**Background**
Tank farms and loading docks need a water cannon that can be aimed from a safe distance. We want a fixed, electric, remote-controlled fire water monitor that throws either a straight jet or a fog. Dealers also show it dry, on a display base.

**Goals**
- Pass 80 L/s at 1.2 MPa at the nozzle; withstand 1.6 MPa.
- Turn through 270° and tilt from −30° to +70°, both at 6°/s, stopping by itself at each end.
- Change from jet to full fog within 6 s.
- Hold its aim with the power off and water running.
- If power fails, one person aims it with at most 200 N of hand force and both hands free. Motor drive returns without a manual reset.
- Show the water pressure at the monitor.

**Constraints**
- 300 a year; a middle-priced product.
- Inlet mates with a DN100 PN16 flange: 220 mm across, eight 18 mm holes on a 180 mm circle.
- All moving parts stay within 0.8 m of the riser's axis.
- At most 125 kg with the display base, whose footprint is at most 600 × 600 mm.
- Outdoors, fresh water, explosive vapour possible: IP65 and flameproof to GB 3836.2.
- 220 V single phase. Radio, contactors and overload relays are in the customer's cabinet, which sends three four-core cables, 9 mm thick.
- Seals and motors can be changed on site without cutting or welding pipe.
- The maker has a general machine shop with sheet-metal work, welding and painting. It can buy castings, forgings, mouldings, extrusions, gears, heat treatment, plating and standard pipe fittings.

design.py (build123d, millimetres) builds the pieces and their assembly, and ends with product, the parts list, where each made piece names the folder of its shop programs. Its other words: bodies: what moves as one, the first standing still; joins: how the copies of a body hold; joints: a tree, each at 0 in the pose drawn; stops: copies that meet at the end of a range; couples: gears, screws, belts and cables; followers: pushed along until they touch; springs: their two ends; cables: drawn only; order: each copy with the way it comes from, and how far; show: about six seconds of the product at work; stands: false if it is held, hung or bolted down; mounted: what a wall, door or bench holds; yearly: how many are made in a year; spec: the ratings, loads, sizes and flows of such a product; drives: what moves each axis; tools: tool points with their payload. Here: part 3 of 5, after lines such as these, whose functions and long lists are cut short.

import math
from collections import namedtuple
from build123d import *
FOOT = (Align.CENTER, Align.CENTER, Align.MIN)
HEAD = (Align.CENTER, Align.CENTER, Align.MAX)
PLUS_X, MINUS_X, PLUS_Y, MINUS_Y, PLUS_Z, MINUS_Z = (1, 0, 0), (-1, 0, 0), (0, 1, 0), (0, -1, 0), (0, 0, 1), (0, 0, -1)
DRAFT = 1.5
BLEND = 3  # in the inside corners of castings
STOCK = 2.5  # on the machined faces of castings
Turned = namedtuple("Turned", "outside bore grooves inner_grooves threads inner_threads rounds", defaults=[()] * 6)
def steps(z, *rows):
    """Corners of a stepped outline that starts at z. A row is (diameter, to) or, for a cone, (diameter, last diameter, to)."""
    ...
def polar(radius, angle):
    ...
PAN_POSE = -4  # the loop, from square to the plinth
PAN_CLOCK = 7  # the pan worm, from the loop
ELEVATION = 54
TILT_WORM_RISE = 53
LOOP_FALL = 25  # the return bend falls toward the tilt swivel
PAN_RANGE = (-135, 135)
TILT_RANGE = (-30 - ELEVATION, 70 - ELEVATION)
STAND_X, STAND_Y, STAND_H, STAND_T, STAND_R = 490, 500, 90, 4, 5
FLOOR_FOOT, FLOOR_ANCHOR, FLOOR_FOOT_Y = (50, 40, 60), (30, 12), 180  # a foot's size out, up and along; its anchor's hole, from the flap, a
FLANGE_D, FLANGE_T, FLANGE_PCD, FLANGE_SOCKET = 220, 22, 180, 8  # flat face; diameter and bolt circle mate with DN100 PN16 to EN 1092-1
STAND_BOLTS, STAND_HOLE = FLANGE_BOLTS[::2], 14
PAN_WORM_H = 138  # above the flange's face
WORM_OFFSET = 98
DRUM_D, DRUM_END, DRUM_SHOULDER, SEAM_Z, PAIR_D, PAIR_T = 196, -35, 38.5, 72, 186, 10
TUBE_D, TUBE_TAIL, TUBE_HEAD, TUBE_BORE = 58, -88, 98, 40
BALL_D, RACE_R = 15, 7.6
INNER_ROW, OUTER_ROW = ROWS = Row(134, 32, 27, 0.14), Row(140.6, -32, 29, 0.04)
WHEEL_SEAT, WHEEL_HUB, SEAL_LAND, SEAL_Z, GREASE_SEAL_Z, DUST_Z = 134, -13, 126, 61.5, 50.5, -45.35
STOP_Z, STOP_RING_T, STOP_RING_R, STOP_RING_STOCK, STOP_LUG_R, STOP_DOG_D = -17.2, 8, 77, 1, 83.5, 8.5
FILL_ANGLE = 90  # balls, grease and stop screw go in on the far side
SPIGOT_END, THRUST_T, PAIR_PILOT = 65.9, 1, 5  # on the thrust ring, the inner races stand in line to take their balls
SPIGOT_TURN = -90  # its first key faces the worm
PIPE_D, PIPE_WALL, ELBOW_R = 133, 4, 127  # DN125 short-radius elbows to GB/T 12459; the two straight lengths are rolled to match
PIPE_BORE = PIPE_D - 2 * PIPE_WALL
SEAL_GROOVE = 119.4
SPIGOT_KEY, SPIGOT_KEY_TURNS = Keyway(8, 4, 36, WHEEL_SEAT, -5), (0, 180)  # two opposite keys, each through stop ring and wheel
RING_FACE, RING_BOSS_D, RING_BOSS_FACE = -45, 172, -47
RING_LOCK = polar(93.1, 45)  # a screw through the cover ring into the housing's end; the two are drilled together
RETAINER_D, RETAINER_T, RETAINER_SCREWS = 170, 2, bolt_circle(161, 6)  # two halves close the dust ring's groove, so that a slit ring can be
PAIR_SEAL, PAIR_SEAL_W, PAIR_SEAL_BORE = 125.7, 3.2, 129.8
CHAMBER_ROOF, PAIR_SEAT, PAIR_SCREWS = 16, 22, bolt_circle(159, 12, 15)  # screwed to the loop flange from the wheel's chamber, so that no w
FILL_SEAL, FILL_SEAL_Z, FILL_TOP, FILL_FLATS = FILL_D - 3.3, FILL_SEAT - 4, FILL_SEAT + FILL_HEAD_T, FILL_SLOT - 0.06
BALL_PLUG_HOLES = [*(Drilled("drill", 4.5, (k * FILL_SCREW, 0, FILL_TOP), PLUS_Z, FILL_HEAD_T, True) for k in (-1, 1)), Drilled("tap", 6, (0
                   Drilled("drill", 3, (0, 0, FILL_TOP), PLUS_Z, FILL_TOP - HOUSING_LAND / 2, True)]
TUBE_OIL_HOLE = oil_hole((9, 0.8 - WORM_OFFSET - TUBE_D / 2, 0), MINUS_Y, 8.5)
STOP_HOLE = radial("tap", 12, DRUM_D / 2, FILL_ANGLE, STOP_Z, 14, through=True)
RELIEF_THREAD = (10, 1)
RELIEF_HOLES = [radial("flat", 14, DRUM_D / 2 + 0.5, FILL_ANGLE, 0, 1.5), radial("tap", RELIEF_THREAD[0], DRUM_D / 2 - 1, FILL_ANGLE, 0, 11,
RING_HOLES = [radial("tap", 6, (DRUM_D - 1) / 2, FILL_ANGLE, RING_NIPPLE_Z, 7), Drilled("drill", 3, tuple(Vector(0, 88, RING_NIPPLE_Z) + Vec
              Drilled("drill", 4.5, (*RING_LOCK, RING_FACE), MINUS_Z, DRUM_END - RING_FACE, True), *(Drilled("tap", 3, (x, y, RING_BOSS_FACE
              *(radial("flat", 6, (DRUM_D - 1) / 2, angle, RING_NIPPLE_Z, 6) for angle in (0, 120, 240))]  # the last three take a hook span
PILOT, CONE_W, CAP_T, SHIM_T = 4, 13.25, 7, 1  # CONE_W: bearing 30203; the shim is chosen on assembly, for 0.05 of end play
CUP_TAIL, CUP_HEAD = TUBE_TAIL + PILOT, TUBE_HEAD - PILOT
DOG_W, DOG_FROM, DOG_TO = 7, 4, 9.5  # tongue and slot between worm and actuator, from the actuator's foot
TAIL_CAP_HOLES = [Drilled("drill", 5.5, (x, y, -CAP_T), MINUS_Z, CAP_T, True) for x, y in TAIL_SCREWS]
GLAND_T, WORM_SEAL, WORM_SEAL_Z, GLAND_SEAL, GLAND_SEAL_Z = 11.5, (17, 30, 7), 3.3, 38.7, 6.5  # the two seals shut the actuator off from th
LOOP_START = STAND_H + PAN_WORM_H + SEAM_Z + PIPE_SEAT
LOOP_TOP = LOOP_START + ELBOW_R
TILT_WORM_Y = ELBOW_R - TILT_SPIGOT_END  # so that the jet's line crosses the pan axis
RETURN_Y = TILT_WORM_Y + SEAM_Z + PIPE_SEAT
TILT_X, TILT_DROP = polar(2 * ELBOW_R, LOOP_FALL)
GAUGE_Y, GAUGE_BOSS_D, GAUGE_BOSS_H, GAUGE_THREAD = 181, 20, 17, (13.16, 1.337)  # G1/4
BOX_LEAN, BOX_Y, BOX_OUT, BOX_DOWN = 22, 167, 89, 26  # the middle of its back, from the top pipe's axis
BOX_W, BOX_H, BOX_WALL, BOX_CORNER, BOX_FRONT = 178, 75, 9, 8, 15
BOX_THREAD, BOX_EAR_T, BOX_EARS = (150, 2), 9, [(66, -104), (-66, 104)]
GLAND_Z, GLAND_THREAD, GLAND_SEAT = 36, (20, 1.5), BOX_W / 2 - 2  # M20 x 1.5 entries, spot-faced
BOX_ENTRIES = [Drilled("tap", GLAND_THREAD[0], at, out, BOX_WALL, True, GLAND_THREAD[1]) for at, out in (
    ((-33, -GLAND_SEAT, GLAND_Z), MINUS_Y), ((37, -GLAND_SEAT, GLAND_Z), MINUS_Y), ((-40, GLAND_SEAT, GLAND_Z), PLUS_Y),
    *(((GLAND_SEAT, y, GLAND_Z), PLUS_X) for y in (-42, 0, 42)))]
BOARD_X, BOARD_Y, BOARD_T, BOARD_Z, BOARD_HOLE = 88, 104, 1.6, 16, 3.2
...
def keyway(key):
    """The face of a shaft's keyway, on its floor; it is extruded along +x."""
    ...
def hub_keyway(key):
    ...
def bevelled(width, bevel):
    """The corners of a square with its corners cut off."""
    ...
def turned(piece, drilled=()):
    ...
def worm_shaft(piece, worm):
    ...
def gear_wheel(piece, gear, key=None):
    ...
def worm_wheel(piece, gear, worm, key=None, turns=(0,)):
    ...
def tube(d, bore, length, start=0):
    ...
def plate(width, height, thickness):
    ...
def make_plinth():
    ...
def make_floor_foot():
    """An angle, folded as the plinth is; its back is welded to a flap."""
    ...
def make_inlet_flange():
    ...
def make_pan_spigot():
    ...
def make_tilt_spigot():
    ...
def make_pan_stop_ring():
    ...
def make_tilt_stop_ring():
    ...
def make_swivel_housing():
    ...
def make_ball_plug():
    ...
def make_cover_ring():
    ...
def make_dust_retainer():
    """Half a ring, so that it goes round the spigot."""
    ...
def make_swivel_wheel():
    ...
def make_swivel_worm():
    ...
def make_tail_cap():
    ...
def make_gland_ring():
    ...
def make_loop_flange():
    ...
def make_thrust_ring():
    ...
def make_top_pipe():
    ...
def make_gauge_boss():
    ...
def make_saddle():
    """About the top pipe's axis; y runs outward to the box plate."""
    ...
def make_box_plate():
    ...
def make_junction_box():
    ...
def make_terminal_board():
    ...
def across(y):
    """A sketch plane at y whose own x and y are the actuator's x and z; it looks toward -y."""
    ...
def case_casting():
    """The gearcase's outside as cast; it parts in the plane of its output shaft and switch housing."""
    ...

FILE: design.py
def make_actuator_case():
    with BuildPart() as case:
        add(case_casting())
        for at, out, size in (((0, 0, 0), MINUS_X, 90), ((CASE_END, 0, 0), PLUS_X, END_D + 4), ((DRIVE_X, 0, DRUM_TOP), PLUS_Z, 170), ((DRIVE_X, MOTOR_FACE, MOTOR_Z), PLUS_Y, 120)):
            with Locations(Plane(at, z_dir=out)):
                Box(size, size, 10, align=FOOT, mode=Mode.SUBTRACT)  # the machined faces
        for hole in holes(*CASE_SPOTS, *CASE_HOLES, CASE_GROOVE, DUCT_SPOT, *CASE_JIG_HOLES):
            add(hole, mode=Mode.SUBTRACT)
    return case.part


def cap_gussets():
    x, y = CAP_GUSSET
    with BuildSketch(Plane.XY.offset(CAP_ENTRY_Z)) as gussets:
        Polygon((-x, y), (2 - CAP_BOSS_D / 2, CAP_ENTRY_Y + 6), (CAP_BOSS_D / 2 - 2, CAP_ENTRY_Y + 6), (x, y), align=None)
    return gussets.sketch


def cap_casting():
    """The outside of the switch housing's cap as cast; it parts under its rim."""
    with BuildPart() as casting:
        with BuildSketch(Plane.XZ) as wall:
            Polygon((0, -STOCK), (DRUM_R + 0.2, -STOCK), (DRUM_R - 0.2, CAP_RIM - 2), (CAP_R + 0.5, CAP_RIM), (CAP_R - 0.7, CAP_H), (0, CAP_H), align=None)
            fillet(wall.vertices().group_by(Axis.Y)[-1].sort_by(Axis.X)[-1], CAP_ROUND)
        revolve(axis=Axis.Z)
        revolve(core_of([(DRUM_BORE + 4, CAP_SPIGOT[0][1] - STOCK), (DRUM_BORE + 5, -STOCK)]), Axis.Z)
        with BuildSketch(Plane.XY.offset(-STOCK)):
            with PolarLocations(LUG_PCD / 2 - 6, 4, 45):
                SlotCenterToCenter(12, 2 * LUG_R + 0.6)
        extrude(amount=CAP_LUG_H + STOCK, taper=2)
        with BuildSketch(across(CAP_ENTRY_Y - STOCK - 1)):
            with Locations((0, CAP_ENTRY_Z)):
                Circle(CAP_BOSS_D / 2)
        extrude(amount=-36)  # the entry's boss
        extrude(cap_gussets(), CAP_GUSSET_T / 2, both=True, taper=5)
        with BuildSketch(Plane.XY.offset(CAP_H)):
            with Locations((CAP_PANEL_X, 0)):
                RectangleRounded(*CAP_PANEL, 3)  # panel for the flameproof mark
        extrude(amount=PANEL_H, taper=5)
        with Locations(Location((0, CAP_ENTRY_Y - STOCK - 1, -STOCK), (-DRAFT, 0, 0))):
            Box(60, 10, 60, align=(Align.CENTER, Align.MAX, Align.MIN), mode=Mode.SUBTRACT)
    return casting.part


def cap_room():
    inner = CAP_R - CAP_WALL - 3
    with BuildPart() as room:
        with BuildSketch(Plane.XZ) as wall:
            Polygon((0, CAP_SPIGOT[0][1] - STOCK), (inner, CAP_SPIGOT[0][1] - STOCK), (inner - 2, CAP_H - CAP_WALL), (0, CAP_H - CAP_WALL), align=None)
            fillet(wall.vertices().group_by(Axis.Y)[-1].sort_by(Axis.X)[-1], 4)
        revolve(axis=Axis.Z)
    return room.part


def make_actuator_cap():
    with BuildPart() as cap:
        add(cap_casting())
        add(cap_room(), mode=Mode.SUBTRACT)
        revolve(half([*CAP_SPIGOT, (200, 0), (200, -20), (0, -20), (0, CAP_SPIGOT[0][1])]), Axis.Z, mode=Mode.SUBTRACT)
        with Locations((0, CAP_ENTRY_Y - 5, CAP_ENTRY_Z)):
            Box(60, 10, 70, mode=Mode.SUBTRACT)
        for hole in holes(*CAP_SPOTS, *CAP_HOLES):
            add(hole, mode=Mode.SUBTRACT)
    return cap.part


def make_nameplate():
    return plate(*NAMEPLATE)


def make_cap_label():
    return plate(*CAP_LABEL)


def make_motor_shield():
    with BuildPart() as shield:
        with BuildSketch(Plane.XY.offset(MOTOR_FACE)):
            RectangleRounded(MOTOR_W, MOTOR_W, 10)
        extrude(amount=SHIELD_T)
        with Locations((0, 0, MOTOR_FACE)):
            Cylinder(SHIELD_PILOT / 2 - 0.03, SHIELD_LIP, align=HEAD)
        with Locations((0, 0, SHELL_FACE)):
            Cylinder(STATOR_D / 2 - 0.03, SHIELD_SPIGOT, align=FOOT)
        for hole in holes(*SHIELD_HOLES):
            add(hole, mode=Mode.SUBTRACT)
    return shield.part


def shell_casting():
    """The motor shell's outside as cast; it parts at its flange's face."""
    with BuildPart() as casting:
        with BuildSketch(Plane.XY.offset(SHELL_FACE - STOCK)):
            RectangleRounded(MOTOR_W + 0.6, MOTOR_W + 0.6, 10)
        extrude(amount=SHELL_FLANGE + STOCK, taper=DRAFT)
        with BuildSketch(Plane.XZ) as wall:
            Polygon((0, SHELL_FACE), (SHELL_D / 2 + 1.8, SHELL_FACE), (SHELL_D / 2 - 0.8, MOTOR_END), (0, MOTOR_END), align=None)
            fillet(wall.vertices().group_by(Axis.Y)[-1].sort_by(Axis.X)[-1], 8)
        revolve(axis=Axis.Z)
        fillet(casting.faces().filter_by(Plane.XY).sort_by(Axis.Z)[1].inner_wires()[0].edges(), BLEND)
    return casting.part


def make_motor_shell():
    with BuildPart() as shell:
        add(shell_casting())
        with Locations((0, 0, SHELL_FACE)):
            Box(2 * MOTOR_W, 2 * MOTOR_W, 10, align=HEAD, mode=Mode.SUBTRACT)
        revolve(core_of(SHELL_BORE), Axis.Z, mode=Mode.SUBTRACT)
        add(holes(*SHELL_HOLES, *SHELL_TAPS), mode=Mode.SUBTRACT)
    return shell.part


def keyed(shaft, key):
    with BuildPart() as part:
        add(shaft, clean=False)
        extrude(keyway(key), key.width, mode=Mode.SUBTRACT, clean=False)
    return part.part


def make_motor_shaft():
    return keyed(turned(MOTOR_SHAFT), MOTOR_KEY)


def make_pinion():
    return gear_wheel(PINION, PINION_GEAR, MOTOR_KEY)


def make_spur_gear():
    return gear_wheel(SPUR_GEAR, MOTOR_GEAR, DRIVE_KEY)


def make_drive_worm():
    with BuildPart() as worm:
        add(keyed(worm_shaft(DRIVE_SHAFT, DRIVE_WORM), DRIVE_KEY), clean=False)
        revolve(section(DRIVE_SHAFT) & core_of(DRIVE_COLLAR), Axis.Z, clean=False)  # the thread runs out before the collar
    return worm.part


def jaw_gaps(angle, middle, z):
    """Two opposite gaps with radial flanks; the first lies `middle` degrees from +x."""
    with BuildPart() as gaps:
        with BuildSketch(Plane.XY.offset(z)):
            with PolarLocations(0, 2, middle):
                Polygon((0, 0), *(polar(CLUTCH_D, k * angle / 2) for k in (-1, 0, 1)), align=None)
            Circle(DOG_BORE / 2 - 2, mode=Mode.SUBTRACT)
        extrude(amount=DOG_H)
    return gaps.part


def make_drive_wheel():
    with BuildPart() as wheel:
        add(worm_wheel(DRIVE_WHEEL, DRIVE_GEAR, DRIVE_WORM), clean=False)
        add(jaw_gaps(JAW_GAP, 0, WHEEL_FACE), mode=Mode.SUBTRACT, clean=False)
    return wheel.part


def make_strut_plate():
    return turned(STRUT_PLATE)


def make_output_shaft():
    with BuildPart() as shaft:
        add(keyed(worm_shaft(OUTPUT_SHAFT, COUNTER_WORM), CLUTCH_KEY), clean=False)
        with Locations((0, 0, DOG_TO)):
            Box(30, DOG_W, 10, align=HEAD, mode=Mode.SUBTRACT)  # takes the swivel worm's tongue
    return shaft.part


def make_clutch():
    with BuildPart() as clutch:
        revolve(section(CLUTCH), Axis.Z)
        for z in (CLUTCH_FROM - DOG_H, CLUTCH_TO):
            add(jaw_gaps(180 - DOG_ANGLE, 90, z), mode=Mode.SUBTRACT)  # leaves two dogs at each end
        add(hub_keyway(CLUTCH_KEY), mode=Mode.SUBTRACT)
    return clutch.part


def make_clutch_spring():
    return tube(SPRING_D, SPRING_D - 2 * SPRING_WIRE, SPRING_TO - SPRING_FROM)


def make_handwheel_shaft():
    with BuildPart() as shaft:
        add(keyed(turned(HAND_SHAFT), HAND_KEY))
        add(jaw_gaps(JAW_GAP, 0, CUP_FROM), mode=Mode.SUBTRACT)
    return shaft.part


def make_end_cover():
    return turned(END_COVER, END_COVER_HOLES)


def spoke_line():
    """The middle of the dished spokes, as (radius, z)."""
    return [(0, HUB_TO - SPOKE_T / 2), (HUB_D / 2 + 5, HUB_TO - SPOKE_T / 2), (HANDWHEEL_D / 2 - RIM_W, RIM_X), (HANDWHEEL_D / 2 - RIM_W / 2, RIM_X)]


def handwheel_casting():
    with BuildPart() as spokes:
        revolve(half([*((2 * r, z - SPOKE_T / 2) for r, z in spoke_line()), *((2 * r, z + SPOKE_T / 2) for r, z in spoke_line()[::-1])]), Axis.Z)
        with Locations((0, 0, RIM_X)):
            Box(HANDWHEEL_D, SPOKE_W, 60, mode=Mode.INTERSECT)
    with BuildPart() as wheel:
        with BuildSketch(Plane.XZ):
            with Locations(((HANDWHEEL_D - RIM_W) / 2, RIM_X)):
                RectangleRounded(RIM_W, RIM_T, 4)
        revolve(axis=Axis.Z)
        add(spokes.part)
        revolve(core_of([(HUB_D - 1, HUB_FROM - 1.5), (HUB_D + 0.5, HUB_TO - SPOKE_T / 2), (HUB_D, HUB_TO + 1.5)]), Axis.Z)
    return wheel.part


def make_handwheel():
    with BuildPart() as wheel:
        add(handwheel_casting())
        with Locations((0, 0, HUB_FROM - 2.5), (0, 0, HUB_TO + 2.5)):
            Cylinder(HUB_D / 2 + 2, 5, mode=Mode.SUBTRACT)
        Hole(HAND_KEY.d / 2, 500)
        add(hub_keyway(HAND_KEY), mode=Mode.SUBTRACT)
    return wheel.part


def fork_blank():
    with BuildSketch() as blank:
        with Locations((0, FORK_RISE)):
            Circle(FORK_OUT)
        Circle(FORK_IN, mode=Mode.SUBTRACT)
        Polygon((-FORK_IN, FORK_TOP), (-FORK_IN, 0), (0, -13), (STRUT_FROM + STRUT_T + 0.5, -13), (STRUT_SEAT, -6), (STRUT_SEAT, FORK_TOP), align=None, mode=Mode.SUBTRACT)  # room for the strut, and for the clutch to go in
        with Locations((0, FORK_TOP)):
            Rectangle(3 * FORK_OUT, FORK_OUT, align=(Align.CENTER, Align.MIN), mode=Mode.SUBTRACT)
    return blank.sketch


def make_fork():
    with BuildPart() as fork:
        extrude(fork_blank(), FORK_T)
        add(holes(*FORK_HOLES), mode=Mode.SUBTRACT)
    return fork.part


def strut_blank():
    """It points along +x from its pin; the flat on its foot is narrow enough to topple."""
    lean = math.degrees(math.acos((STRUT_HUB - STRUT_FOOT) / STRUT_L))
    (x0, y0), (x1, y1) = polar(STRUT_HUB, lean), polar(STRUT_FOOT, lean)
    ear = math.hypot(*STRUT_PEG_AT)
    with BuildSketch() as blank:
        Circle(STRUT_HUB)
        with Locations((STRUT_L, 0)):
            Circle(STRUT_FOOT)
        Polygon((x0, y0), (x0, -y0), (STRUT_L + x1, -y1), (STRUT_L + x1, y1), align=None)
        with Locations(Rot(Z=90 + LATCH) * Pos(ear / 2)):
            SlotCenterToCenter(ear, STRUT_PEG[0] + 4)
        with Locations((STRUT_FACE, 0)):
            Rectangle(STRUT_FOOT, 2 * STRUT_FOOT, align=(Align.MIN, Align.CENTER), mode=Mode.SUBTRACT)
    return blank.sketch


def make_strut():
    with BuildPart() as strut:
        extrude(strut_blank(), STRUT_T)
        add(holes(*STRUT_HOLES), mode=Mode.SUBTRACT)
    return strut.part


def make_strut_pin():
    return turned(STRUT_PIN)


def hairpin_ends():
    """The tips of the strut spring's legs: the first starts along +y, toward the coil."""
    last = Pos(Z=HAIRPIN_PITCH * HAIRPIN_WRAP / 360) * Rot(Z=HAIRPIN_WRAP) * Pos(HAIRPIN_R, HAIRPIN_LEG)
    return (HAIRPIN_R, -HAIRPIN_LEG, 0), tuple(last.position)


def make_strut_spring():
    height = HAIRPIN_PITCH * HAIRPIN_WRAP / 360
    with BuildPart() as spring:
        add(tube(2 * HAIRPIN_R + HAIRPIN_WIRE + 0.02, 2 * HAIRPIN_R - HAIRPIN_WIRE - 0.02, height + HAIRPIN_WIRE + 0.02, -HAIRPIN_WIRE / 2 - 0.01))
        with Locations(Location((HAIRPIN_R, 0, 0), (90, 0, 0)), Rot(Z=HAIRPIN_WRAP) * Location((HAIRPIN_R, 0, height), (-90, 0, 0))):
            Cylinder(HAIRPIN_WIRE / 2, HAIRPIN_LEG, align=FOOT)
    return spring.part


def make_lever_shaft():
    with BuildPart() as shaft:
        revolve(section(LEVER_SHAFT), Axis.Z)
        with Locations((FORK_FLAT + 5, 0, 0)):
            Box(10, 20, 2 * LEVER_FLAT, mode=Mode.SUBTRACT)  # the fork's seat
        add(holes(*LEVER_HOLES), mode=Mode.SUBTRACT)
    return shaft.part


def make_lever_handle():
    return turned(LEVER_HANDLE)


def make_counter_shaft():
    return turned(COUNTER_SHAFT)


def make_counter_wheel():
    return gear_wheel(COUNTER_WHEEL, COUNTER_GEAR)


def cam_blank():
    lean = math.degrees(math.acos((CAM_R - CAM_NOSE) / (CAM_LOBE - CAM_NOSE)))
    (x0, y0), (x1, y1) = polar(CAM_R, lean), polar(CAM_NOSE, lean)
    with BuildSketch() as blank:
        Circle(CAM_R)
        with Locations((CAM_LOBE - CAM_NOSE, 0)):
            Circle(CAM_NOSE)
        Polygon((x0, y0), (x0, -y0), (CAM_LOBE - CAM_NOSE + x1, -y1), (CAM_LOBE - CAM_NOSE + x1, y1), align=None)
    return blank.sketch


def make_cam():
    with BuildPart() as cam:
        extrude(cam_blank(), CAM_T)
        add(holes(*CAM_HOLES), mode=Mode.SUBTRACT)
    return cam.part


def make_switch_carrier():
    with BuildPart() as carrier:
        with Locations((CARRIER_X[0], CARRIER_Y[0])):
            Box(CARRIER_X[1] - CARRIER_X[0], CARRIER_Y[1] - CARRIER_Y[0], CARRIER_T, align=Align.MIN)
        add(holes(*CARRIER_HOLES), mode=Mode.SUBTRACT)
    return carrier.part


def make_lead_bush():
    return turned(LEAD_BUSH)


# ================================================================ nozzle
def make_nozzle_coupling():
    return turned(COUPLING, LOCK_HOLES)


def make_nozzle_body():
    return turned(NOZZLE_BODY)


def make_sleeve():
    with BuildPart() as sleeve:
        revolve(section(SLEEVE), Axis.Z)
        with Locations((0, -POST_SEAT - 5, SEAT_TO)):
            Box(60, 10, 40, align=HEAD, mode=Mode.SUBTRACT)  # the post's seat
        add(holes(SLEEVE_HOLE), mode=Mode.SUBTRACT)
    return sleeve.part


def make_stem():
    with BuildPart() as stem:
        revolve(section(STEM), Axis.Z)
        with Locations(*[(0, k * (STEM_FLATS / 2 + 5), STEM_NOSE[0] + 1) for k in (-1, 1)]):
            Box(20, 10, 20, align=FOOT, mode=Mode.SUBTRACT)
    return stem.part


def make_vane():
    with BuildPart() as vane:
        with BuildSketch():
            Polygon((STEM_D / 2, VANE_FROM), (VANE_BORE / 2 - 0.3, VANE_FROM), (VANE_BORE / 2 - 0.3, VANE_TO), (VANE_BORE / 2 - 12, VANE_TO), (STEM_D / 2, VANE_TO + 20), align=None)
        extrude(amount=VANE_T)
    return vane.part


def make_baffle():
    return turned(BAFFLE, BAFFLE_HOLES)


def make_sleeve_post():
    return turned(SLEEVE_POST)


# ================================================================ nozzle drive
def make_drive_bracket():
    with BuildPart() as bracket:
        with BuildSketch() as blank:
            with Locations((0, BRACKET_END)):
                Rectangle(2 * BRACKET_HALF, ROD_OFFSET - BRACKET_END - 40, align=(Align.CENTER, Align.MIN))
            fillet(blank.vertices().group_by(Axis.Y)[0], 4)
            with Locations((0, ROD_OFFSET)):
                Circle(PIPE_D / 2, mode=Mode.SUBTRACT)
            Circle(GUIDE_D / 2 + 1, mode=Mode.SUBTRACT)
            with Locations(*NECK_SCREWS):
                Circle(BRACKET_HOLE / 2, mode=Mode.SUBTRACT)
        extrude(amount=BRACKET_T)
    return bracket.part


def make_push_rod():
    with BuildPart() as rod:
        revolve(section(PUSH_ROD), Axis.Z)
        with Locations(*[(0, k * (ROD_FLAT + 5), ROD_FLAT_FROM) for k in (-1, 1)]):
            Box(30, 10, 30, align=FOOT, mode=Mode.SUBTRACT)
        add(holes(ROD_HOLE), mode=Mode.SUBTRACT)
    return rod.part


def make_rod_nut():
    return turned(ROD_NUT)


def make_guide_tube():
    return turned(GUIDE_TUBE)

def make_lead_screw():
    return keyed(turned(LEAD_SCREW, [COLLAR_HOLE]), SCREW_KEY)


def make_stop_collar():
    return turned(STOP_COLLAR)


def make_nozzle_wheel():
    return worm_wheel(NOZZLE_WHEEL, NOZZLE_GEAR, DRIVE_WORM, SCREW_KEY)


def make_nozzle_motor_shaft():
    return worm_shaft(NOZZLE_SHAFT, DRIVE_WORM)


def make_trip_nut():
    with BuildPart() as nut:
        revolve(section(TRIP_NUT), Axis.Z)
        with BuildSketch(Plane.XY.offset(-TRIP_T)):
            with Locations((TRIP_SLOT_END + 10, 0)):
                Rectangle(20, TRIP_SLOT)  # rides on the guide dowel
        extrude(amount=2 * TRIP_T, mode=Mode.SUBTRACT)
    return nut.part


def gearcase_outline(z, grow=0, ears=False):
    """The outline of the nozzle drive's case at height z."""
    with BuildSketch(Plane.XY.offset(z)) as shape:
        with Locations(GEARCASE_AT):
            if ears:
                RectangleRounded(GEARCASE_W + 2 * grow, GEARCASE_W + 2 * grow, 6)
            else:
                Polygon(*bevelled(GEARCASE_W + 2 * grow, GEARCASE_BEVEL + 0.6 * grow), align=None)
    return shape.sketch


def gearcase_casting():
    """The outside of the nozzle drive's case as cast; it parts at its rim."""
    low, face, thick = GEARCASE_SEAM - STOCK, NOZZLE_FACE - STOCK - 2, 33
    with BuildPart() as boss:
        with BuildSketch(Plane.YZ.offset(face)):
            with Locations((-DRIVE_OFFSET, NOZZLE_MOTOR_Z)):
                Circle(NOZZLE_BOSS_D / 2 - 0.5)
                Rectangle(NOZZLE_BOSS_D, NOZZLE_BOSS_D, align=(Align.CENTER, Align.MIN), mode=Mode.INTERSECT)
            Polygon(*[(-DRIVE_OFFSET + k * (NOZZLE_BOSS_D / 2 + wide), z) for k, wide, z in ((-1, 0.5, low), (1, 0.5, low), (1, -0.5, NOZZLE_MOTOR_Z), (-1, -0.5, NOZZLE_MOTOR_Z))], align=None)
        extrude(amount=thick)  # the motor's boss stands on the parting
        for x, lean, side in ((face, DRAFT, Align.MAX), (face + thick, -DRAFT, Align.MIN)):
            with Locations(Location((x, -DRIVE_OFFSET, low), (0, lean, 0))):
                Box(10, 100, 100, align=(side, Align.CENTER, Align.MIN), mode=Mode.SUBTRACT)
    with BuildPart() as casting:
        extrude(gearcase_outline(low, RIM_OUT, ears=True), GEARCASE_RIM + STOCK, taper=DRAFT)
        extrude(gearcase_outline(low, 1), GEARCASE_LEDGE - low, taper=DRAFT)
        extrude(Pos(-2, 2) * gearcase_outline(GEARCASE_LEDGE, -3), GEARCASE_TOP - GEARCASE_LEDGE, taper=DRAFT)
        with BuildSketch(Plane.XY.offset(GEARCASE_TOP)):
            RectangleRounded(GEARCASE_NECK[0] + 1, GEARCASE_NECK[1] + 1, 8)
        extrude(amount=BRACKET_Z + STOCK - GEARCASE_TOP, taper=DRAFT)
        with BuildSketch(Plane.XY.offset(GEARCASE_TOP)):
            with Locations((NOZZLE_ENTRY[0] + 9, NOZZLE_ENTRY[1] - 2)):
                SlotCenterToCenter(18, 29, rotation=-12)
        extrude(amount=8, taper=3)
        with BuildSketch(Plane.XY.offset(low)):
            with Locations((NOZZLE_NAMEPLATE_AT[0], NOZZLE_PAD_Y)):
                RectangleRounded(NOZZLE_PAD_W, 12, 2, align=(Align.CENTER, Align.MIN))
        extrude(amount=GEARCASE_LEDGE + 2 - low, taper=DRAFT)  # the nameplate's pad
        with BuildSketch(*[Plane.XY.offset(z - SIDE_RIB[2] / 2) for z in SIDE_RIB_Z]):
            with Locations((GEARCASE_AT[0] + GEARCASE_W / 2 - 1, SIDE_RIB_Y)):
                RectangleRounded(*SIDE_RIB[:2], 2.5)
        extrude(amount=SIDE_RIB[2], taper=3)
        add(boss.part)
        with Locations(Location((NOZZLE_FACE + 26, -DRIVE_OFFSET, NOZZLE_MOTOR_Z), (0, 90, 0))):
            Cone(NOZZLE_BOSS_D / 2 - 9, 18, 12, align=FOOT)
    return casting.part


def gearcase_room():
    low = GEARCASE_SEAM - STOCK
    with BuildPart() as room:
        extrude(gearcase_outline(low, -GEARCASE_WALL), GEARCASE_ROOF - low, taper=DRAFT)
        fillet(room.edges().group_by(Axis.Z)[-1], 2)
        with BuildSketch(Plane.XY.offset(WEB_SEAT - 2)):
            Rectangle(2 * GEARCASE_W, 2 * GEARCASE_W)
            with Locations(WELL_CORNER):
                RectangleRounded(60, 80, 5, align=(Align.MAX, Align.MIN), mode=Mode.SUBTRACT)
        extrude(amount=GEARCASE_W, mode=Mode.SUBTRACT)
        with Locations((0, 0, GEAR_ROOF - STOCK)):
            Cylinder(GEAR_ROOM / 2 - STOCK, GEAR_ROOF - WEB_Z, align=HEAD)
    return room.part


def recess_outline(z, radius):
    """The partition's seat in the gearcase or, a little smaller, the partition."""
    with BuildSketch(Plane.XY.offset(z)) as shape:
        with Locations(GEARCASE_AT):
            Polygon(*bevelled(*RECESS), align=None)
        offset(amount=radius)
    return shape.sketch


def make_nozzle_gearcase():
    with BuildPart() as case:
        add(gearcase_casting())
        add(gearcase_room(), mode=Mode.SUBTRACT)
        extrude(recess_outline(WEB_SEAT, RECESS_R), -2 * WEB_T, mode=Mode.SUBTRACT)
        with Locations((0, 0, GEARCASE_SEAM - 5), (0, 0, BRACKET_Z + 5)):
            Box(200, 200, 10, mode=Mode.SUBTRACT)
        with Locations((NOZZLE_FACE - 5, -DRIVE_OFFSET, NOZZLE_MOTOR_Z)):
            Box(10, 100, 100, mode=Mode.SUBTRACT)
        for hole in holes(*GEARCASE_HOLES):
            add(hole, mode=Mode.SUBTRACT)
    return case.part


def gearcase_cover_casting():
    high = GEARCASE_SEAM + STOCK
    with BuildPart() as casting:
        extrude(gearcase_outline(high, RIM_OUT, ears=True), -GEARCASE_RIM - STOCK, taper=DRAFT)
        extrude(gearcase_outline(high, -1), -GEARCASE_COVER_H - STOCK, taper=3)
        chamfer(casting.edges().group_by(Axis.Z)[0], 2)
        for turn in range(0, 360, 90):
            with BuildSketch(Plane.XY.offset(GEARCASE_SEAM - GEARCASE_RIM)):
                with Locations(Location(GEARCASE_AT, turn)):
                    with Locations((GEARCASE_W / 2, 0)):
                        Rectangle(12, 5)  # a rib in the middle of each side
            extrude(amount=-15, taper=4)
        with BuildSketch(Plane.XY.offset(GEARCASE_SEAM - GEARCASE_COVER_H)):
            with Locations((GEARCASE_AT[0] + COVER_PANEL_X, GEARCASE_AT[1])):
                RectangleRounded(*COVER_PANEL, 3)  # panel for the flameproof mark
        extrude(amount=-PANEL_H, taper=5)
    return casting.part


def gearcase_cover_room():
    with BuildPart() as room:
        extrude(gearcase_outline(GEARCASE_SEAM + STOCK, -GEARCASE_WALL - 1), GEARCASE_WALL - GEARCASE_COVER_H - STOCK, taper=2)
        fillet(room.edges().group_by(Axis.Z)[0], 2)
    return room.part


def make_gearcase_cover():
    with BuildPart() as cover:
        add(gearcase_cover_casting())
        add(gearcase_cover_room(), mode=Mode.SUBTRACT)
        with Locations((0, 0, GEARCASE_SEAM + 5)):
            Box(200, 200, 10, mode=Mode.SUBTRACT)
        add(holes(*GEARCASE_COVER_HOLES), mode=Mode.SUBTRACT)
    return cover.part


def nozzle_shell_casting():
    """The nozzle motor's shell as cast; it parts at its flange."""
    neck, face = NOZZLE_FACE - NOZZLE_FLANGE_T, NOZZLE_FACE + STOCK
    with BuildPart() as casting:
        with BuildSketch(Plane.XZ) as wall:
            Polygon((0, NOZZLE_END), (NOZZLE_SHELL_D / 2 - 1, NOZZLE_END), (NOZZLE_SHELL_D / 2 + 0.4, neck), (NOZZLE_BOSS_D / 2 - 0.3, neck), (NOZZLE_BOSS_D / 2, face), (33.5, face), (33, face + 3), (0, face + 3), align=None)
            fillet(wall.vertices().group_by(Axis.Y)[1].sort_by(Axis.X)[0], 2)
            fillet(wall.vertices().group_by(Axis.Y)[0].sort_by(Axis.X)[-1], 6)
        revolve(axis=Axis.Z)
    return casting.part


def make_nozzle_motor_shell():
    with BuildPart() as shell:
        add(nozzle_shell_casting())
        revolve(half([(100, NOZZLE_FACE), *NOZZLE_SHELL_PILOT, (0, NOZZLE_PILOT_TO), (0, NOZZLE_FACE + 10), (100, NOZZLE_FACE + 10)]), Axis.Z, mode=Mode.SUBTRACT)
        revolve(core_of(NOZZLE_SHELL_BORE), Axis.Z, mode=Mode.SUBTRACT)
        for hole in holes(*NOZZLE_SHELL_SPOTS, *NOZZLE_SHELL_HOLES):
            add(hole, mode=Mode.SUBTRACT)
    return shell.part


def make_nozzle_motor_shield():
    return turned(NOZZLE_SHIELD, [NOZZLE_SHIELD_HOLE])


def web_blank():
    with BuildSketch() as blank:
        add(recess_outline(0, RECESS_R - 1))
        with Locations(WEB_NOTCH):
            RectangleRounded(40, 60, 5, align=(Align.MAX, Align.MIN), mode=Mode.SUBTRACT)  # open to the cables' well
    return blank.sketch


def make_switch_bracket():
    with BuildPart() as bracket:
        extrude(Pos(Z=WEB_Z) * web_blank(), WEB_T)
        add(holes(*WEB_HOLES, WEB_MOUTH), mode=Mode.SUBTRACT)
    return bracket.part


def make_switch_block():
    with BuildPart() as block:
        with Locations((BLOCK_X[0], BLOCK_Y[0], TRIP_TAIL)):
            Box(BLOCK_X[1] - BLOCK_X[0], BLOCK_Y[1] - BLOCK_Y[0], WEB_Z - TRIP_TAIL, align=Align.MIN)
        add(holes(*BLOCK_HOLES), mode=Mode.SUBTRACT)
    return block.part


# ================================================================ bought parts
HEXAGON = {6: (10, 4, 5.2), 8: (13, 5.3, 6.8), 10: (16, 6.4, 8.4), 12: (18, 7.5, 10.8), 16: (24, 10, 8)}  # across flats, head, nut (M16: thin)
CAP_HEAD = {2: (3.8, 1.5), 2.5: (4.5, 2), 3: (5.5, 2.5), 4: (7, 3), 5: (8.5, 4), 6: (10, 5), 8: (13, 6), 12: (18, 10)}  # diameter, socket
TOOTHED = {4: (4.3, 8, 0.5), 6: (6.4, 11, 0.7)}  # pressed flat; the teeth cut through the paint, and so earth each cover and shell
WASHERS = {3: (3.2, 7, 0.5), 6: (6.4, 12, 1.6), 8: (8.4, 16, 1.6), 10: (10.5, 20, 2), 12: (13, 24, 3)}
BEARINGS = {608: (8, 22, 7), 688: (8, 16, 5), 6000: (10, 26, 8), 6001: (12, 28, 8), 6004: (20, 42, 12), 6202: (15, 35, 11)}
UNION_L, ADAPTOR_L, SITE_GLAND_L, ENTRY_BORE, ENTRY_THREAD_L, SITE_CABLE_D, CABLE_D = 40, 18, 34, 12, 10, 9, 6
GAUGE_D, GAUGE_RISE, GAUGE_BACK, GAUGE_FRONT = 50, 32, -9, 19
STRIP_PITCH, STRIP_W, STRIP_H, STRIP_WIRE_Z = 8, 16.5, 8.1, 3.4
LEVER_HINGE, LEVER_LIFT, LEVER_TRAVEL, SWITCH_TABS, SWITCH_TAB_Y = (-8.6, 7.6, SWITCH_T / 2), 12.5, 11.8, (-8, 0.8, 8), -9.3
CAPACITOR, SMALL_CAPACITOR = (50, 37, 25), (37, 28, 17)


def hexagon(across_flats, start, height):
    with BuildPart() as part:
        with BuildSketch(Plane.XY.offset(start)):
            RegularPolygon(across_flats / 2, 6, major_radius=False)
        extrude(amount=height)
    return part.part


def shank(d, length):
    return core_of(steps(-length, (d * 0.8, d, d * 0.1 - length), (d, 0)))


def make_cap_screw(d, length):
    head, socket = CAP_HEAD[d]
    with BuildPart() as screw:
        revolve(shank(d, length), Axis.Z)
        revolve(core_of(steps(0, (head, 0.9 * d), (head, 0.9 * head, d))), Axis.Z)
        add(hexagon(socket, 0.45 * d, d), mode=Mode.SUBTRACT)
    return screw.part


def make_set_screw(d, length):
    with BuildPart() as screw:
        revolve(shank(d, length), Axis.Z)
        add(hexagon(d / 2, -d / 2, d), mode=Mode.SUBTRACT)
    return screw.part


def make_stop_screw():
    with BuildPart() as screw:
        revolve(core_of(steps(-20, (STOP_DOG_D, -14), (STOP_DOG_D, 12, -12.25), (12, 0))), Axis.Z)
        add(hexagon(6, -5, 10), mode=Mode.SUBTRACT)
    return screw.part


def make_bolt(d, length):
    with BuildPart() as bolt:
        revolve(shank(d, length), Axis.Z)
        add(hexagon(HEXAGON[d][0], 0, HEXAGON[d][1]))
    return bolt.part


def make_nut(d):
    with BuildPart() as nut:
        add(hexagon(HEXAGON[d][0], 0, HEXAGON[d][2]))
        Hole(d / 2)
    return nut.part


def make_washer(d, sizes=WASHERS):
    bore, outside, thickness = sizes[d]
    return tube(outside, bore, thickness)


def make_rod(d, length, start=0):
    with BuildPart() as rod:
        with Locations((0, 0, start)):
            Cylinder(d / 2, length, align=FOOT)
    return rod.part


def make_ball():
    with BuildPart() as ball:
        Sphere(BALL_D / 2)
    return ball.part


def make_o_ring(bore, cord):
    with BuildPart() as ring:
        Torus((bore + cord) / 2, cord / 2)
    return ring.part


def bearing_ring(name, inner):
    bore, outside, width = BEARINGS[name]
    split, race = (bore + share * (outside - bore) for share in (0.32, 0.2))
    wide, narrow = (0, 0) if inner else (0.1, 0.05)
    track = steps(0, (split + wide, 0.3 * width + narrow), (race + wide, 0.7 * width - narrow), (split + wide, width))
    with BuildPart() as ring:
        with BuildSketch(Plane.XZ) as wall:
            Polygon(*[(d / 2, z) for d, z in (track + steps(width, (bore, 0)) if inner else steps(0, (outside, width)) + track[::-1])], align=None)
            chamfer(wall.vertices().group_by(Axis.X)[0 if inner else -1], 0.6 if bore > 8 else 0.3)
        revolve(axis=Axis.Z)
    return ring.part


def make_inner_ring(name):
    return bearing_ring(name, True)


def make_outer_ring(name):
    return bearing_ring(name, False)


def make_taper_cup():
    return turned(Turned(steps(0, (40, 11)), steps(0, (30.9, 36, 11))))


def make_taper_cone():
    return turned(Turned(steps(1.25, (31.4, 35.92, 11), (27, CONE_W)), steps(1.25, (17, CONE_W))))


def make_key(key):
    with BuildPart() as part:
        with BuildSketch():
            SlotOverall(key.length, key.width)
        extrude(amount=min(key.width, 7))
    return part.part


def make_circlip(clip):
    inner, across = clip.groove / 2, (clip.gap + clip.lug_width) / 2
    with BuildPart() as ring:
        with BuildSketch():
            with Locations((0, 0.2 * clip.width)):
                Circle(inner + 0.8 * clip.width)
            with Locations((-across, -0.6 * inner), (across, -0.6 * inner)):
                Rectangle(clip.lug_width, inner + clip.lug, align=(Align.CENTER, Align.MAX))
            Circle(inner + clip.lug, mode=Mode.INTERSECT)
            Circle(inner, mode=Mode.SUBTRACT)
            Rectangle(clip.gap, inner + 2 * clip.lug, align=(Align.CENTER, Align.MAX), mode=Mode.SUBTRACT)
            with Locations(*[(k * across, -math.sqrt((inner + clip.lug - clip.hole) ** 2 - across ** 2)) for k in (-1, 1)]):
                Circle(clip.hole / 2, mode=Mode.SUBTRACT)
        extrude(amount=clip.thickness)
    return ring.part


def make_bore_circlip(clip):
    outer, across = clip.groove / 2, (clip.gap + clip.lug_width) / 2
    with BuildPart() as ring:
        with BuildSketch():
            Circle(outer + clip.width)
            with Locations((0, -0.2 * clip.width)):
                Circle(outer - 0.8 * clip.width, mode=Mode.SUBTRACT)
            with Locations((0, -math.sqrt((outer - clip.lug) ** 2 - (clip.gap / 2) ** 2))):
                Rectangle(clip.gap + 2 * clip.lug_width, 2 * clip.lug, align=(Align.CENTER, Align.MAX))
            Circle(outer, mode=Mode.INTERSECT)
            Rectangle(clip.gap, 2 * outer, align=(Align.CENTER, Align.MAX), mode=Mode.SUBTRACT)
            with Locations(*[(k * across, -math.sqrt((outer - clip.lug + clip.hole) ** 2 - across ** 2)) for k in (-1, 1)]):
                Circle(clip.hole / 2, mode=Mode.SUBTRACT)
        extrude(amount=clip.thickness)
    return ring.part


def make_guide_band():
    with BuildPart() as band:
        add(tube(BAND_SEAT + 2 * BAND_T, BAND_SEAT, BAND_W))
        with Locations(Location((BAND_SEAT / 2, 0, BAND_W / 2), (45, 0, 0))):
            Box(10, 4, 3 * BAND_W, mode=Mode.SUBTRACT)  # the scarf joint
    return band.part


def make_elbow():
    """It starts at the origin along z and turns toward +x."""
    with BuildPart() as elbow:
        with BuildSketch():
            Circle(PIPE_D / 2)
            Circle(PIPE_BORE / 2, mode=Mode.SUBTRACT)
        revolve(axis=Axis((ELBOW_R, 0, 0), PLUS_Y), revolution_arc=90)
    return elbow.part


def make_grease_nipple():
    with BuildPart() as nipple:
        revolve(shank(6, 5.5), Axis.Z)
        add(hexagon(7, 0, 3))
        revolve(core_of([(6, 3), (4.9, 4.4), (4.9, 5.8), (6.5, 6.8), (6.5, 7.9), (3.2, 10.5)]), Axis.Z)
    return nipple.part


def make_relief_valve():
    with BuildPart() as valve:
        revolve(shank(RELIEF_THREAD[0], 6), Axis.Z)
        add(hexagon(11, 0, 4))
        revolve(core_of(steps(4, (8, 7), (8, 5, 9))), Axis.Z)
    return valve.part


def make_screw_plug(d, length, collar, socket):
    with BuildPart() as plug:
        revolve(core_of(steps(-length, (d - 2, d, 1 - length), (d, 0), (collar[0], collar[1] - 0.5), (collar[0], collar[0] - 1, collar[1]))), Axis.Z)
        add(hexagon(socket[0], collar[1] - socket[1], socket[1]), mode=Mode.SUBTRACT)
    return plug.part


def make_oil_plug():
    """A button head screw, M5 x 6."""
    with BuildPart() as plug:
        revolve(shank(5, 6), Axis.Z)
        with BuildSketch(Plane.XZ):
            with BuildLine():
                Polyline((1.9, 2.75), (0, 2.75), (0, 0), (4.75, 0), (4.75, 0.4))
                RadiusArc((4.75, 0.4), (1.9, 2.75), -5)
            make_face()
        revolve(axis=Axis.Z)
        add(hexagon(3, 0.7, 3), mode=Mode.SUBTRACT)
    return plug.part


def make_shaft_seal(shaft, outside, width):
    """Its back stands on z = 0; the lip lies toward +z."""
    with BuildPart() as seal:
        revolve(half([(shaft + 3, 0), (outside - 1, 0), (outside, 0.7), (outside, width - 0.7), (outside - 1, width), (outside - 3.6, width), (outside - 3.6, 2), (shaft + 4.2, 2),
                      (shaft + 4.2, 3.6), (shaft + 5.6, 4.2), (shaft + 5.6, 5.6), (shaft + 3.2, width - 0.4), (shaft, 5), (shaft + 3, 2)]), Axis.Z)
    return seal.part


def fitting(line, nuts, bore=(ENTRY_BORE,)):
    with BuildPart() as part:
        revolve(core_of(steps(-ENTRY_THREAD_L, (GLAND_THREAD[0], 0), *line)), Axis.Z)
        for nut in nuts:
            add(hexagon(*nut))
        Hole(bore[0] / 2, 100)
        if bore[1:]:
            with Locations((0, 0, line[-1][-1])):
                Cylinder(bore[1] / 2, ENTRY_THREAD_L + 1, align=HEAD, mode=Mode.SUBTRACT)
    return part.part


def make_conduit_union():
    """Its nut closes a sealing ring on the cable, which shuts the flameproof case off from the conduit"""
    return fitting([(24, 17), (19, 20), (23, UNION_L - 2), (23, 21, UNION_L)], [(27, 3, 12)], (CABLE_D, ENTRY_BORE))


def make_entry_adaptor():
    return fitting([(25, ADAPTOR_L)], [(27, 0, 5)], (ENTRY_BORE, GLAND_THREAD[0]))


def make_site_gland():
    return fitting([(25, 21), (17, 26), (22, SITE_GLAND_L)], [(27, 0, 6), (22, 26, 6)], (SITE_CABLE_D,))


def make_gauge():
    """Stem and case; the dial faces +x."""
    with BuildPart() as gauge:
        Cylinder(GAUGE_THREAD[0] / 2, 11, align=HEAD)
        Box(14, 14, GAUGE_RISE - GAUGE_D / 2 + 2, align=FOOT)
        case = half([(0, GAUGE_BACK), (GAUGE_D - 5, GAUGE_BACK), (GAUGE_D - 2, GAUGE_BACK + 1.5), (GAUGE_D - 2, 10), (GAUGE_D + 1, 11), (GAUGE_D + 1, GAUGE_FRONT - 1), (GAUGE_D - 1, GAUGE_FRONT),
                     (GAUGE_D - 8, GAUGE_FRONT), (GAUGE_D - 8, GAUGE_FRONT - 4), (0, GAUGE_FRONT - 4)])
        revolve(Pos(Z=GAUGE_RISE) * Rot(0, 90, 0) * case, Axis((0, 0, GAUGE_RISE), PLUS_X))
    return gauge.part


def make_gauge_dial():
    with BuildPart() as dial:
        Cylinder(GAUGE_D / 2 - 4, 0.6, align=FOOT)
        with Locations((0, 0, 0.6)):
            with PolarLocations(17.5, 11, 45, 270, endpoint=True):
                Box(4, 0.6, 0.6, mode=Mode.SUBTRACT)
        Hole(0.8, 2)
    return dial.part


def make_gauge_pointer():
    with BuildPart() as pointer:
        with BuildSketch():
            Polygon((-6, -1), (16, -0.3), (16, 0.3), (-6, 1), align=None)
            Circle(2.2)
        extrude(amount=1)
        Cylinder(0.75, 0.7, align=HEAD)
    return pointer.part


def make_stator(outside, bore, stack, end_turns):
    start, end = stack
    return turned(Turned(steps(start - end_turns, (outside - 8, start), (outside, end), (outside - 8, end + end_turns)), steps(start - end_turns, (bore + 3, start), (bore, end), (bore + 3, end + end_turns))))


def make_rotor(outside, bore, stack):
    return tube(outside, bore, stack[1] - stack[0], stack[0])


def make_switch_case():
    with BuildPart() as case:
        with Locations((0, 2.2, 0)):
            Box(19.8, 10.2, SWITCH_T, align=FOOT)
        with Locations(*[(x, SWITCH_TAB_Y + 3.2, SWITCH_T / 2) for x in SWITCH_TABS]):
            Box(0.5, 6.4, 3.2)
        with GridLocations(SWITCH_PITCH, 1, 2, 1):
            Hole(2.35 / 2, 20)
        with Locations(LEVER_HINGE):
            Cylinder(0.65, 3.8, mode=Mode.SUBTRACT)
    return case.part


def make_switch_lever():
    """About its hinge, lying along x."""
    with BuildPart() as lever:
        Cylinder(0.6, 3.6)
        Box(16, 0.3, 3.6, align=(Align.MIN, Align.CENTER, Align.CENTER))
        with Locations((15.5, 1.7, 0)):
            Box(1, 3.4, 3.6)
        with Locations((16, 3.4, 0)):
            Cylinder(2.4, 3)
    return lever.part


def make_terminal_strip():
    with BuildPart() as strip:
        Box(45, 5.1, 2.5, align=FOOT)
        with GridLocations(STRIP_PITCH, 1, 6, 1):
            Box(STRIP_PITCH - 1, STRIP_W, STRIP_H, align=FOOT)
            with Locations((0, -4.2), (0, 4.2)):
                Cylinder(3, 13, align=FOOT)
            with Locations(Location((0, 0, STRIP_WIRE_Z), (90, 0, 0))):
                Cylinder(1.4, STRIP_W, mode=Mode.SUBTRACT)
        with GridLocations(2 * STRIP_SCREW, 1, 2, 1):
            Hole(1.35, 20)
            with Locations((0, 0, STRIP_H)):
                Cylinder(2.4, 10, align=FOOT, mode=Mode.SUBTRACT)
    return strip.part


def make_earth_bar():
    with BuildPart() as bar:
        Box(*BAR, align=FOOT)
        with GridLocations(BAR_PITCH, 1, BAR_WAYS, 1):
            Cylinder(2.8, BAR[2] + 4, align=FOOT)
            with Locations(Location((0, 0, BAR_WIRE_Z), (90, 0, 0))):
                Cylinder(2, BAR[1], mode=Mode.SUBTRACT)
        with GridLocations(2 * BAR_SCREW, 1, 2, 1):
            Hole(2.15, 20)
    return bar.part


def make_capacitor(size, ear):
    with BuildPart() as capacitor:
        Box(*size, align=FOOT)
        with BuildSketch():
            with Locations((ear - 2, 0)):
                RectangleRounded(14, 12, 4)
            with Locations((ear, 0)):
                Circle(2.15, mode=Mode.SUBTRACT)
        extrude(amount=2.5)
    return capacitor.part


def make_ring_terminal(d):
    with BuildPart() as terminal:
        with BuildSketch():
            Circle(d)
            Rectangle(d + 7, 3.4, align=(Align.MIN, Align.CENTER))
            Circle(d / 2 + 0.15, mode=Mode.SUBTRACT)
        extrude(amount=0.8)
        with Locations(Location((d + 4.5, 0, 1.7), (0, 90, 0))):
            Cylinder(1.7, 5)
    return terminal.part


# ================================================================ where everything stands
def facing(at, z_dir, x_dir=None):
    return (Plane(at, x_dir, z_dir) if x_dir else Plane(at, z_dir=z_dir)).location


def mouth(hole, out=0):
    """A hole's mouth, or a place further out on its axis."""
    return facing(hole.at, hole.out) * Pos(Z=out)


def key_place(key):
    return facing((key.d / 2 - key.depth, 0, key.z), PLUS_X, PLUS_Z)


def lever_place(pressed=0):
    return Pos(*LEVER_HINGE) * Rot(Z=LEVER_LIFT - pressed)


ALONG_X, ALONG_Y, FLIP = Rot(0, 90, 0), Rot(-90, 0, 0), Rot(180, 0, 0)
FLOOR_FEET = [Rot(Z=turn) * Pos(STAND_X / 2, y, 0) for turn in (0, 180) for y in (-FLOOR_FOOT_Y, FLOOR_FOOT_Y)]
INLET = Pos(Z=STAND_H)
LOOP = Rot(Z=PAN_POSE)
PAN = Pos(Z=STAND_H + PAN_WORM_H) * Rot(Z=PAN_POSE + PAN_CLOCK)
TILT_AXIS = LOOP * Pos(-TILT_X, 0, LOOP_TOP - TILT_DROP)
TILT = TILT_AXIS * Pos(Y=TILT_WORM_Y) * Rot(Y=-TILT_WORM_RISE) * ALONG_Y
JET = TILT_AXIS * Rot(Y=ELEVATION - 90)
SWIVELS = [PAN, TILT]
SPIGOTS = [at * Rot(Z=SPIGOT_TURN) for at in SWIVELS]
WORMS = [at * facing((0, -WORM_OFFSET, 0), PLUS_X, PLUS_Y) for at in SWIVELS]
TAPERS = [at * end for at in WORMS for end in (Pos(Z=CUP_TAIL), Pos(Z=CUP_HEAD) * FLIP)]
BALL_PLACES = [(row, (k - row.balls // 2) * 360 / row.balls) for row in ROWS for k in range(row.balls)]  # row, angle from the filling hole
BALL_PLUGS = [at * facing((0, 0, INNER_ROW.z), PLUS_Y, PLUS_X) for at in SWIVELS]
RETURN_BEND = LOOP * Pos(0, RETURN_Y, LOOP_TOP) * Rot(Y=-LOOP_FALL)
ELBOWS = [LOOP * Pos(Z=LOOP_START) * Rot(Z=90), RETURN_BEND * facing((0, 0, 0), PLUS_Y, MINUS_X), RETURN_BEND * facing((-2 * ELBOW_R, 0, 0), PLUS_Y, PLUS_X), JET * facing((0, 0, ELBOW_R), MINUS_Z, PLUS_Y)]
TOP_PIPE = LOOP * facing((0, ELBOW_R, LOOP_TOP), PLUS_Y, PLUS_Z)
GAUGE_SEAT = LOOP * Pos(0, GAUGE_Y, LOOP_TOP + PIPE_D / 2)
GAUGE = GAUGE_SEAT * Pos(Z=GAUGE_BOSS_H)
DIAL = GAUGE * Pos(GAUGE_FRONT - 4, 0, GAUGE_RISE) * ALONG_X
SADDLES = LOOP * Pos(0, BOX_Y, LOOP_TOP) * Rot(Y=90 - BOX_LEAN)
BOX = SADDLES * Pos(BOX_DOWN, 0, BOX_OUT)
LID = BOX * Pos(Z=BOX_H) * Rot(Z=LID_TURN)

ACTUATORS = [at * Pos(TUBE_HEAD, -WORM_OFFSET, 0) * Rot(X=turn) for at, turn in zip(SWIVELS, (0, 90))]
OUTPUTS = [at * Pos(Z=TUBE_HEAD) for at in WORMS]
DRIVE_WORMS = [at * facing((DRIVE_X, 0, DRIVE_OFFSET), PLUS_Y, MINUS_Z) for at in ACTUATORS]
MOTORS = [at * Pos(DRIVE_X, 0, MOTOR_Z) * ALONG_Y for at in ACTUATORS]
ROTORS = [at * Rot(Z=180 / PINION_GEAR.teeth - 90) for at in MOTORS]
LEVERS = [at * Pos(LEVER_X, 0, LEVER_Z) * ALONG_Y for at in ACTUATORS]
FORKS = [at * facing((FORK_X, 0, 0), PLUS_X, PLUS_Y) for at in ACTUATORS]
PIVOTS = [at * facing((PIVOT_X, 0, 0), PLUS_Y, MINUS_X) for at in ACTUATORS]
STRUTS = [at * Pos(Z=STRUT_FROM) * Rot(Z=-TOPPLED) for at in PIVOTS]
HAIRPINS = [at * Pos(Z=STRUT_FROM + STRUT_T + 0.8) * Rot(Z=180 - HAIRPIN_LEAN) for at in PIVOTS]
COUNTERS = [at * Pos(COUNTER_X, COUNTER_Y, 0) for at in ACTUATORS]
CAM_ANGLES = [[-90 + turn * (end + math.copysign(CAM_LEAD, end)) for end in ends] for ends, turn in ((PAN_RANGE, 1), (TILT_RANGE, -1))]  # each trips its switch at one end of the range
CAMS = [at * Pos(Z=z) * Rot(Z=angle) for at, angles in zip(COUNTERS, CAM_ANGLES) for z, angle in zip(DECKS, angles)]
CAPS = [at * Pos(DRIVE_X, 0, DRUM_TOP) * Rot(Z=turn) for at, turn in zip(ACTUATORS, (0, 180))]
DRIVE = JET * Rot(Z=ROD_CLOCK) * Pos(Y=-ROD_OFFSET)
POST = JET * Rot(Z=ROD_CLOCK) * facing((0, 0, POST_Z), MINUS_Y, PLUS_X)
NOZZLE_MOTOR = DRIVE * facing((0, -DRIVE_OFFSET, NOZZLE_MOTOR_Z), PLUS_X, PLUS_Y)
BLOCKS = [DRIVE * Rot(Z=turn) for turn in BLOCK_TURNS]
SWITCHES = [*(at * Pos(*SWITCH_AT, z) for at in ACTUATORS for z in DECKS),
            *(at * facing((TRIP_SWITCH_X, -side * SWITCH_T / 2, z), (0, side, 0), (0, 0, side)) for at, z, side in zip(BLOCKS, TRIP_SWITCH_Z, (-1, 1)))]
SWITCH_PRESSED = [0, 0, 0, 1.9, 0, 7.6]
CARRIER_SEATS = [*(at * Pos(x, y) for at in SWITCHES[1:4:2] for x, y in CARRIER_SCREWS), *(at * mouth(hole) for at in BLOCKS for hole in BLOCK_HOLES[:2])]
STRIPS = [*(at * Pos(*STRIP_AT, DRUM_FLOOR) for at in ACTUATORS), DRIVE * facing((*WEB_STRIP, WEB_Z), MINUS_Z, PLUS_Y)]
CAPACITORS = [*(at * Pos(*CAPACITOR_AT, DRUM_FLOOR) * Rot(Z=180) for at in ACTUATORS), DRIVE * facing((*WEB_CAPACITOR, WEB_Z), MINUS_Z, PLUS_Y)]
EARTHS = [*(at * Pos(*CASE_EARTH, DRUM_FLOOR) * Rot(Z=-120) for at in ACTUATORS), DRIVE * facing((*WEB_EARTH, WEB_Z), MINUS_Z, (-1, -1, 0)), BOX * Pos(*EARTH_SCREW, BOARD_Z) * Rot(Z=90)]
UNIONS = [*(BOX * mouth(hole, ADAPTOR_L) for hole in BOX_ENTRIES[:3]), CAPS[0] * facing((0, CAP_ENTRY_Y, CAP_ENTRY_Z), MINUS_Y), DRIVE * Pos(*NOZZLE_ENTRY, GEARCASE_TOP + 6), CAPS[1] * facing((0, CAP_ENTRY_Y, CAP_ENTRY_Z), MINUS_Y)]
SEATS_M6 = [*(at * mouth(hole) for at in MOTORS for hole in SHELL_HOLES), *(at * mouth(hole) for at in CAPS for hole in CAP_HOLES[:4])]  # of the toothed washers
SEATS_M4 = [*(DRIVE * mouth(hole) for hole in GEARCASE_COVER_HOLES), *(NOZZLE_MOTOR * mouth(hole) for hole in NOZZLE_SHELL_HOLES)]
BRACKET_SEATS = [DRIVE * Pos(x, y, BRACKET_Z + BRACKET_T) for x, y in NECK_SCREWS]
BALL_RINGS = {  # bearing: where its copies stand
    6004: [at * Pos(Z=GLAND_T) for at in OUTPUTS],
    688: [*(at * Pos(Z=WORM_TAIL[0]) for at in DRIVE_WORMS), NOZZLE_MOTOR * Pos(Z=NOZZLE_FRONT[0])],
    608: [NOZZLE_MOTOR * Pos(Z=NOZZLE_REAR[0])],
    6000: [at * Pos(Z=FRONT_BEARING) for at in MOTORS],
    6202: [at for motor, worm in zip(MOTORS, DRIVE_WORMS) for at in (motor * Pos(Z=REAR_BEARING[0]), worm * Pos(Z=WORM_BEARING[0]))],
    6001: [DRIVE * Pos(Z=SCREW_BEARINGS + k * 8) for k in (0, 1)]}


def copies(piece, places):
    return [place * piece for place in places]


if __name__ == "__main__":
    assembly = Compound(children=[
        Location() * make_plinth(),  # Plinth-1
        *copies(make_floor_foot(), FLOOR_FEET),  # Floor foot
        INLET * make_inlet_flange(),  # Inlet flange-1
        *copies(make_bolt(12, 45), [INLET * Pos(x, y, FLANGE_T + WASHERS[12][2]) for x, y in STAND_BOLTS]),  # Base bolt
        *copies(make_washer(12), [INLET * Pos(x, y, z) for z in (FLANGE_T, -STAND_T - WASHERS[12][2]) for x, y in STAND_BOLTS]),  # Base washer
        *copies(make_nut(12), [INLET * Pos(x, y, -STAND_T - WASHERS[12][2]) * FLIP for x, y in STAND_BOLTS]),  # Base nut
        SPIGOTS[0] * make_pan_spigot(),  # Pan spigot-1
        SPIGOTS[1] * make_tilt_spigot(),  # Tilt spigot-1
        SPIGOTS[0] * Pos(Z=WHEEL_HUB - STOP_RING_T) * make_pan_stop_ring(),  # Pan stop ring-1
        SPIGOTS[1] * Pos(Z=WHEEL_HUB - STOP_RING_T) * make_tilt_stop_ring(),  # Tilt stop ring-1
        *copies(make_key(SPIGOT_KEY), [at * Rot(Z=turn) * key_place(SPIGOT_KEY) for at in SPIGOTS for turn in SPIGOT_KEY_TURNS]),  # Wheel key
        *copies(make_swivel_wheel(), SPIGOTS),  # Swivel wheel
        *copies(make_o_ring(SEAL_GROOVE, 4), [at * Pos(Z=SEAL_Z) for at in SWIVELS]),  # Swivel seal
        *copies(make_o_ring(SEAL_GROOVE, 4), [at * Pos(Z=GREASE_SEAL_Z) for at in SWIVELS]),  # Grease seal
        *copies(make_swivel_housing(), SWIVELS),  # Swivel housing
        *copies(make_ball(), [at * Pos(*polar(row.d / 2, FILL_ANGLE + angle), row.z) for at in SWIVELS for row, angle in BALL_PLACES]),  # Ball
        *copies(make_ball_plug(), BALL_PLUGS),  # Ball plug
        *copies(make_o_ring(FILL_SEAL, 2), [at * Pos(Z=FILL_SEAL_Z) for at in BALL_PLUGS]),  # Plug seal
        *copies(make_cap_screw(4, 12), [at * mouth(hole) for at in BALL_PLUGS for hole in BALL_PLUG_HOLES[:2]]),  # Plug screw
        *copies(make_cap_screw(6, 55), [at * Pos(x, y, PAIR_SEAT) * FLIP for at in SWIVELS for x, y in PAIR_SCREWS]),  # Housing screw
        *copies(make_o_ring(PAIR_SEAL, 2.5), [at * Pos(Z=SEAM_Z - PAIR_SEAL_W / 2) for at in SWIVELS]),  # Flange seal
        *copies(make_thrust_ring(), [at * Pos(Z=SEAM_Z - PAIR_PILOT - THRUST_T) for at in SWIVELS]),  # Thrust ring
        *copies(make_oil_plug(), [*(at * mouth(TUBE_OIL_HOLE[1]) for at in SWIVELS), DRIVE * mouth(GEARCASE_OIL_HOLE[1])]),  # Oil plug
        *copies(make_stop_screw(), [at * mouth(STOP_HOLE) for at in SWIVELS]),  # Stop screw
        *copies(make_cover_ring(), SWIVELS),  # Cover ring
        *copies(make_o_ring(139, 2.5), [at * Pos(Z=DUST_Z) for at in SWIVELS]),  # Dust seal
        *copies(make_dust_retainer(), [at * Rot(Z=turn) for at in SWIVELS for turn in (0, 180)]),  # Dust retainer
        *copies(make_cap_screw(3, 8), [at * Pos(x, y, RING_BOSS_FACE - RETAINER_T) * FLIP for at in SWIVELS for x, y in RETAINER_SCREWS]),  # Retainer screw
        *copies(make_cap_screw(4, 16), [at * Pos(*RING_LOCK, RING_FACE) * FLIP for at in SWIVELS]),  # Ring screw
        *copies(make_swivel_worm(), WORMS),  # Swivel worm
        *copies(make_taper_cup(), TAPERS),  # Taper bearing cup
        *copies(make_taper_cone(), TAPERS),  # Taper bearing cone
        *copies(tube(39.8, 28, SHIM_T), [at * Pos(Z=CUP_TAIL - SHIM_T) for at in WORMS]),  # Worm shim
        *copies(make_tail_cap(), [at * Pos(Z=TUBE_TAIL) for at in WORMS]),  # Tail cap
        *copies(make_cap_screw(5, 16), [at * Pos(Z=TUBE_TAIL) * mouth(hole) for at in WORMS for hole in TAIL_CAP_HOLES]),  # Tail screw
        *copies(make_gland_ring(), OUTPUTS),  # Gland ring
        *copies(make_shaft_seal(*WORM_SEAL), [at * Pos(Z=WORM_SEAL_Z) * FLIP for at in OUTPUTS]),  # Worm seal
        *copies(make_o_ring(GLAND_SEAL, 2), [at * Pos(Z=GLAND_SEAL_Z) for at in OUTPUTS]),  # Gland seal
        *copies(make_grease_nipple(), [at for swivel, plug in zip(SWIVELS, BALL_PLUGS) for at in (plug * Pos(Z=FILL_TOP), swivel * mouth(RING_HOLES[0]))]),  # Grease nipple
        *copies(make_relief_valve(), [at * mouth(RELIEF_HOLES[1]) for at in SWIVELS]),  # Relief valve
        *copies(make_loop_flange(), [at * Pos(Z=SEAM_Z) for at in SWIVELS]),  # Loop flange
        *copies(make_elbow(), ELBOWS),  # Elbow
        TOP_PIPE * make_top_pipe(),  # Top pipe-1
        GAUGE_SEAT * make_gauge_boss(),  # Gauge boss-1
        GAUGE * make_gauge(),  # Gauge-1
        DIAL * make_gauge_dial(),  # Gauge dial-1
        DIAL * Pos(Z=0.7) * Rot(Z=-45) * make_gauge_pointer(),  # Gauge pointer-1
        *copies(make_saddle(), [SADDLES * Pos(Y=y) * Rot(X=90) for y in SADDLE_Y]),  # Saddle
        BOX * Pos(Z=-PLATE_T) * make_box_plate(),  # Box plate-1
        BOX * make_junction_box(),  # Junction box-1
        *copies(make_bolt(8, 25), [BOX * Pos(x, y, BOX_EAR_T) for x, y in BOX_EARS]),  # Box bolt
        *copies(make_nut(8), [BOX * Pos(x, y, -PLATE_T) * FLIP for x, y in BOX_EARS]),  # Box nut
        BOX * Pos(Z=BOARD_Z) * make_terminal_board(),  # Terminal board-1
        *copies(make_cap_screw(3, 6), [BOX * Pos(x, y, BOARD_Z + BOARD_T) for x, y in BOARD_SCREWS]),  # Board screw
        BOX * Pos(0, BAR_Y, BOARD_Z) * make_earth_bar(),  # Earth bar-1
        *copies(make_cap_screw(4, 20), [BOX * Pos(x, y, BOARD_Z + BAR[2]) for x, y in BAR_SCREWS]),  # Bar screw
        *copies(make_washer(6), [BOX * mouth(BOND_HOLES[1], k * WASHERS[6][2]) for k in (0, 1)]),  # Bonding washer
        BOX * mouth(BOND_HOLES[1], 2 * WASHERS[6][2]) * make_bolt(6, 12),  # Bonding screw-1
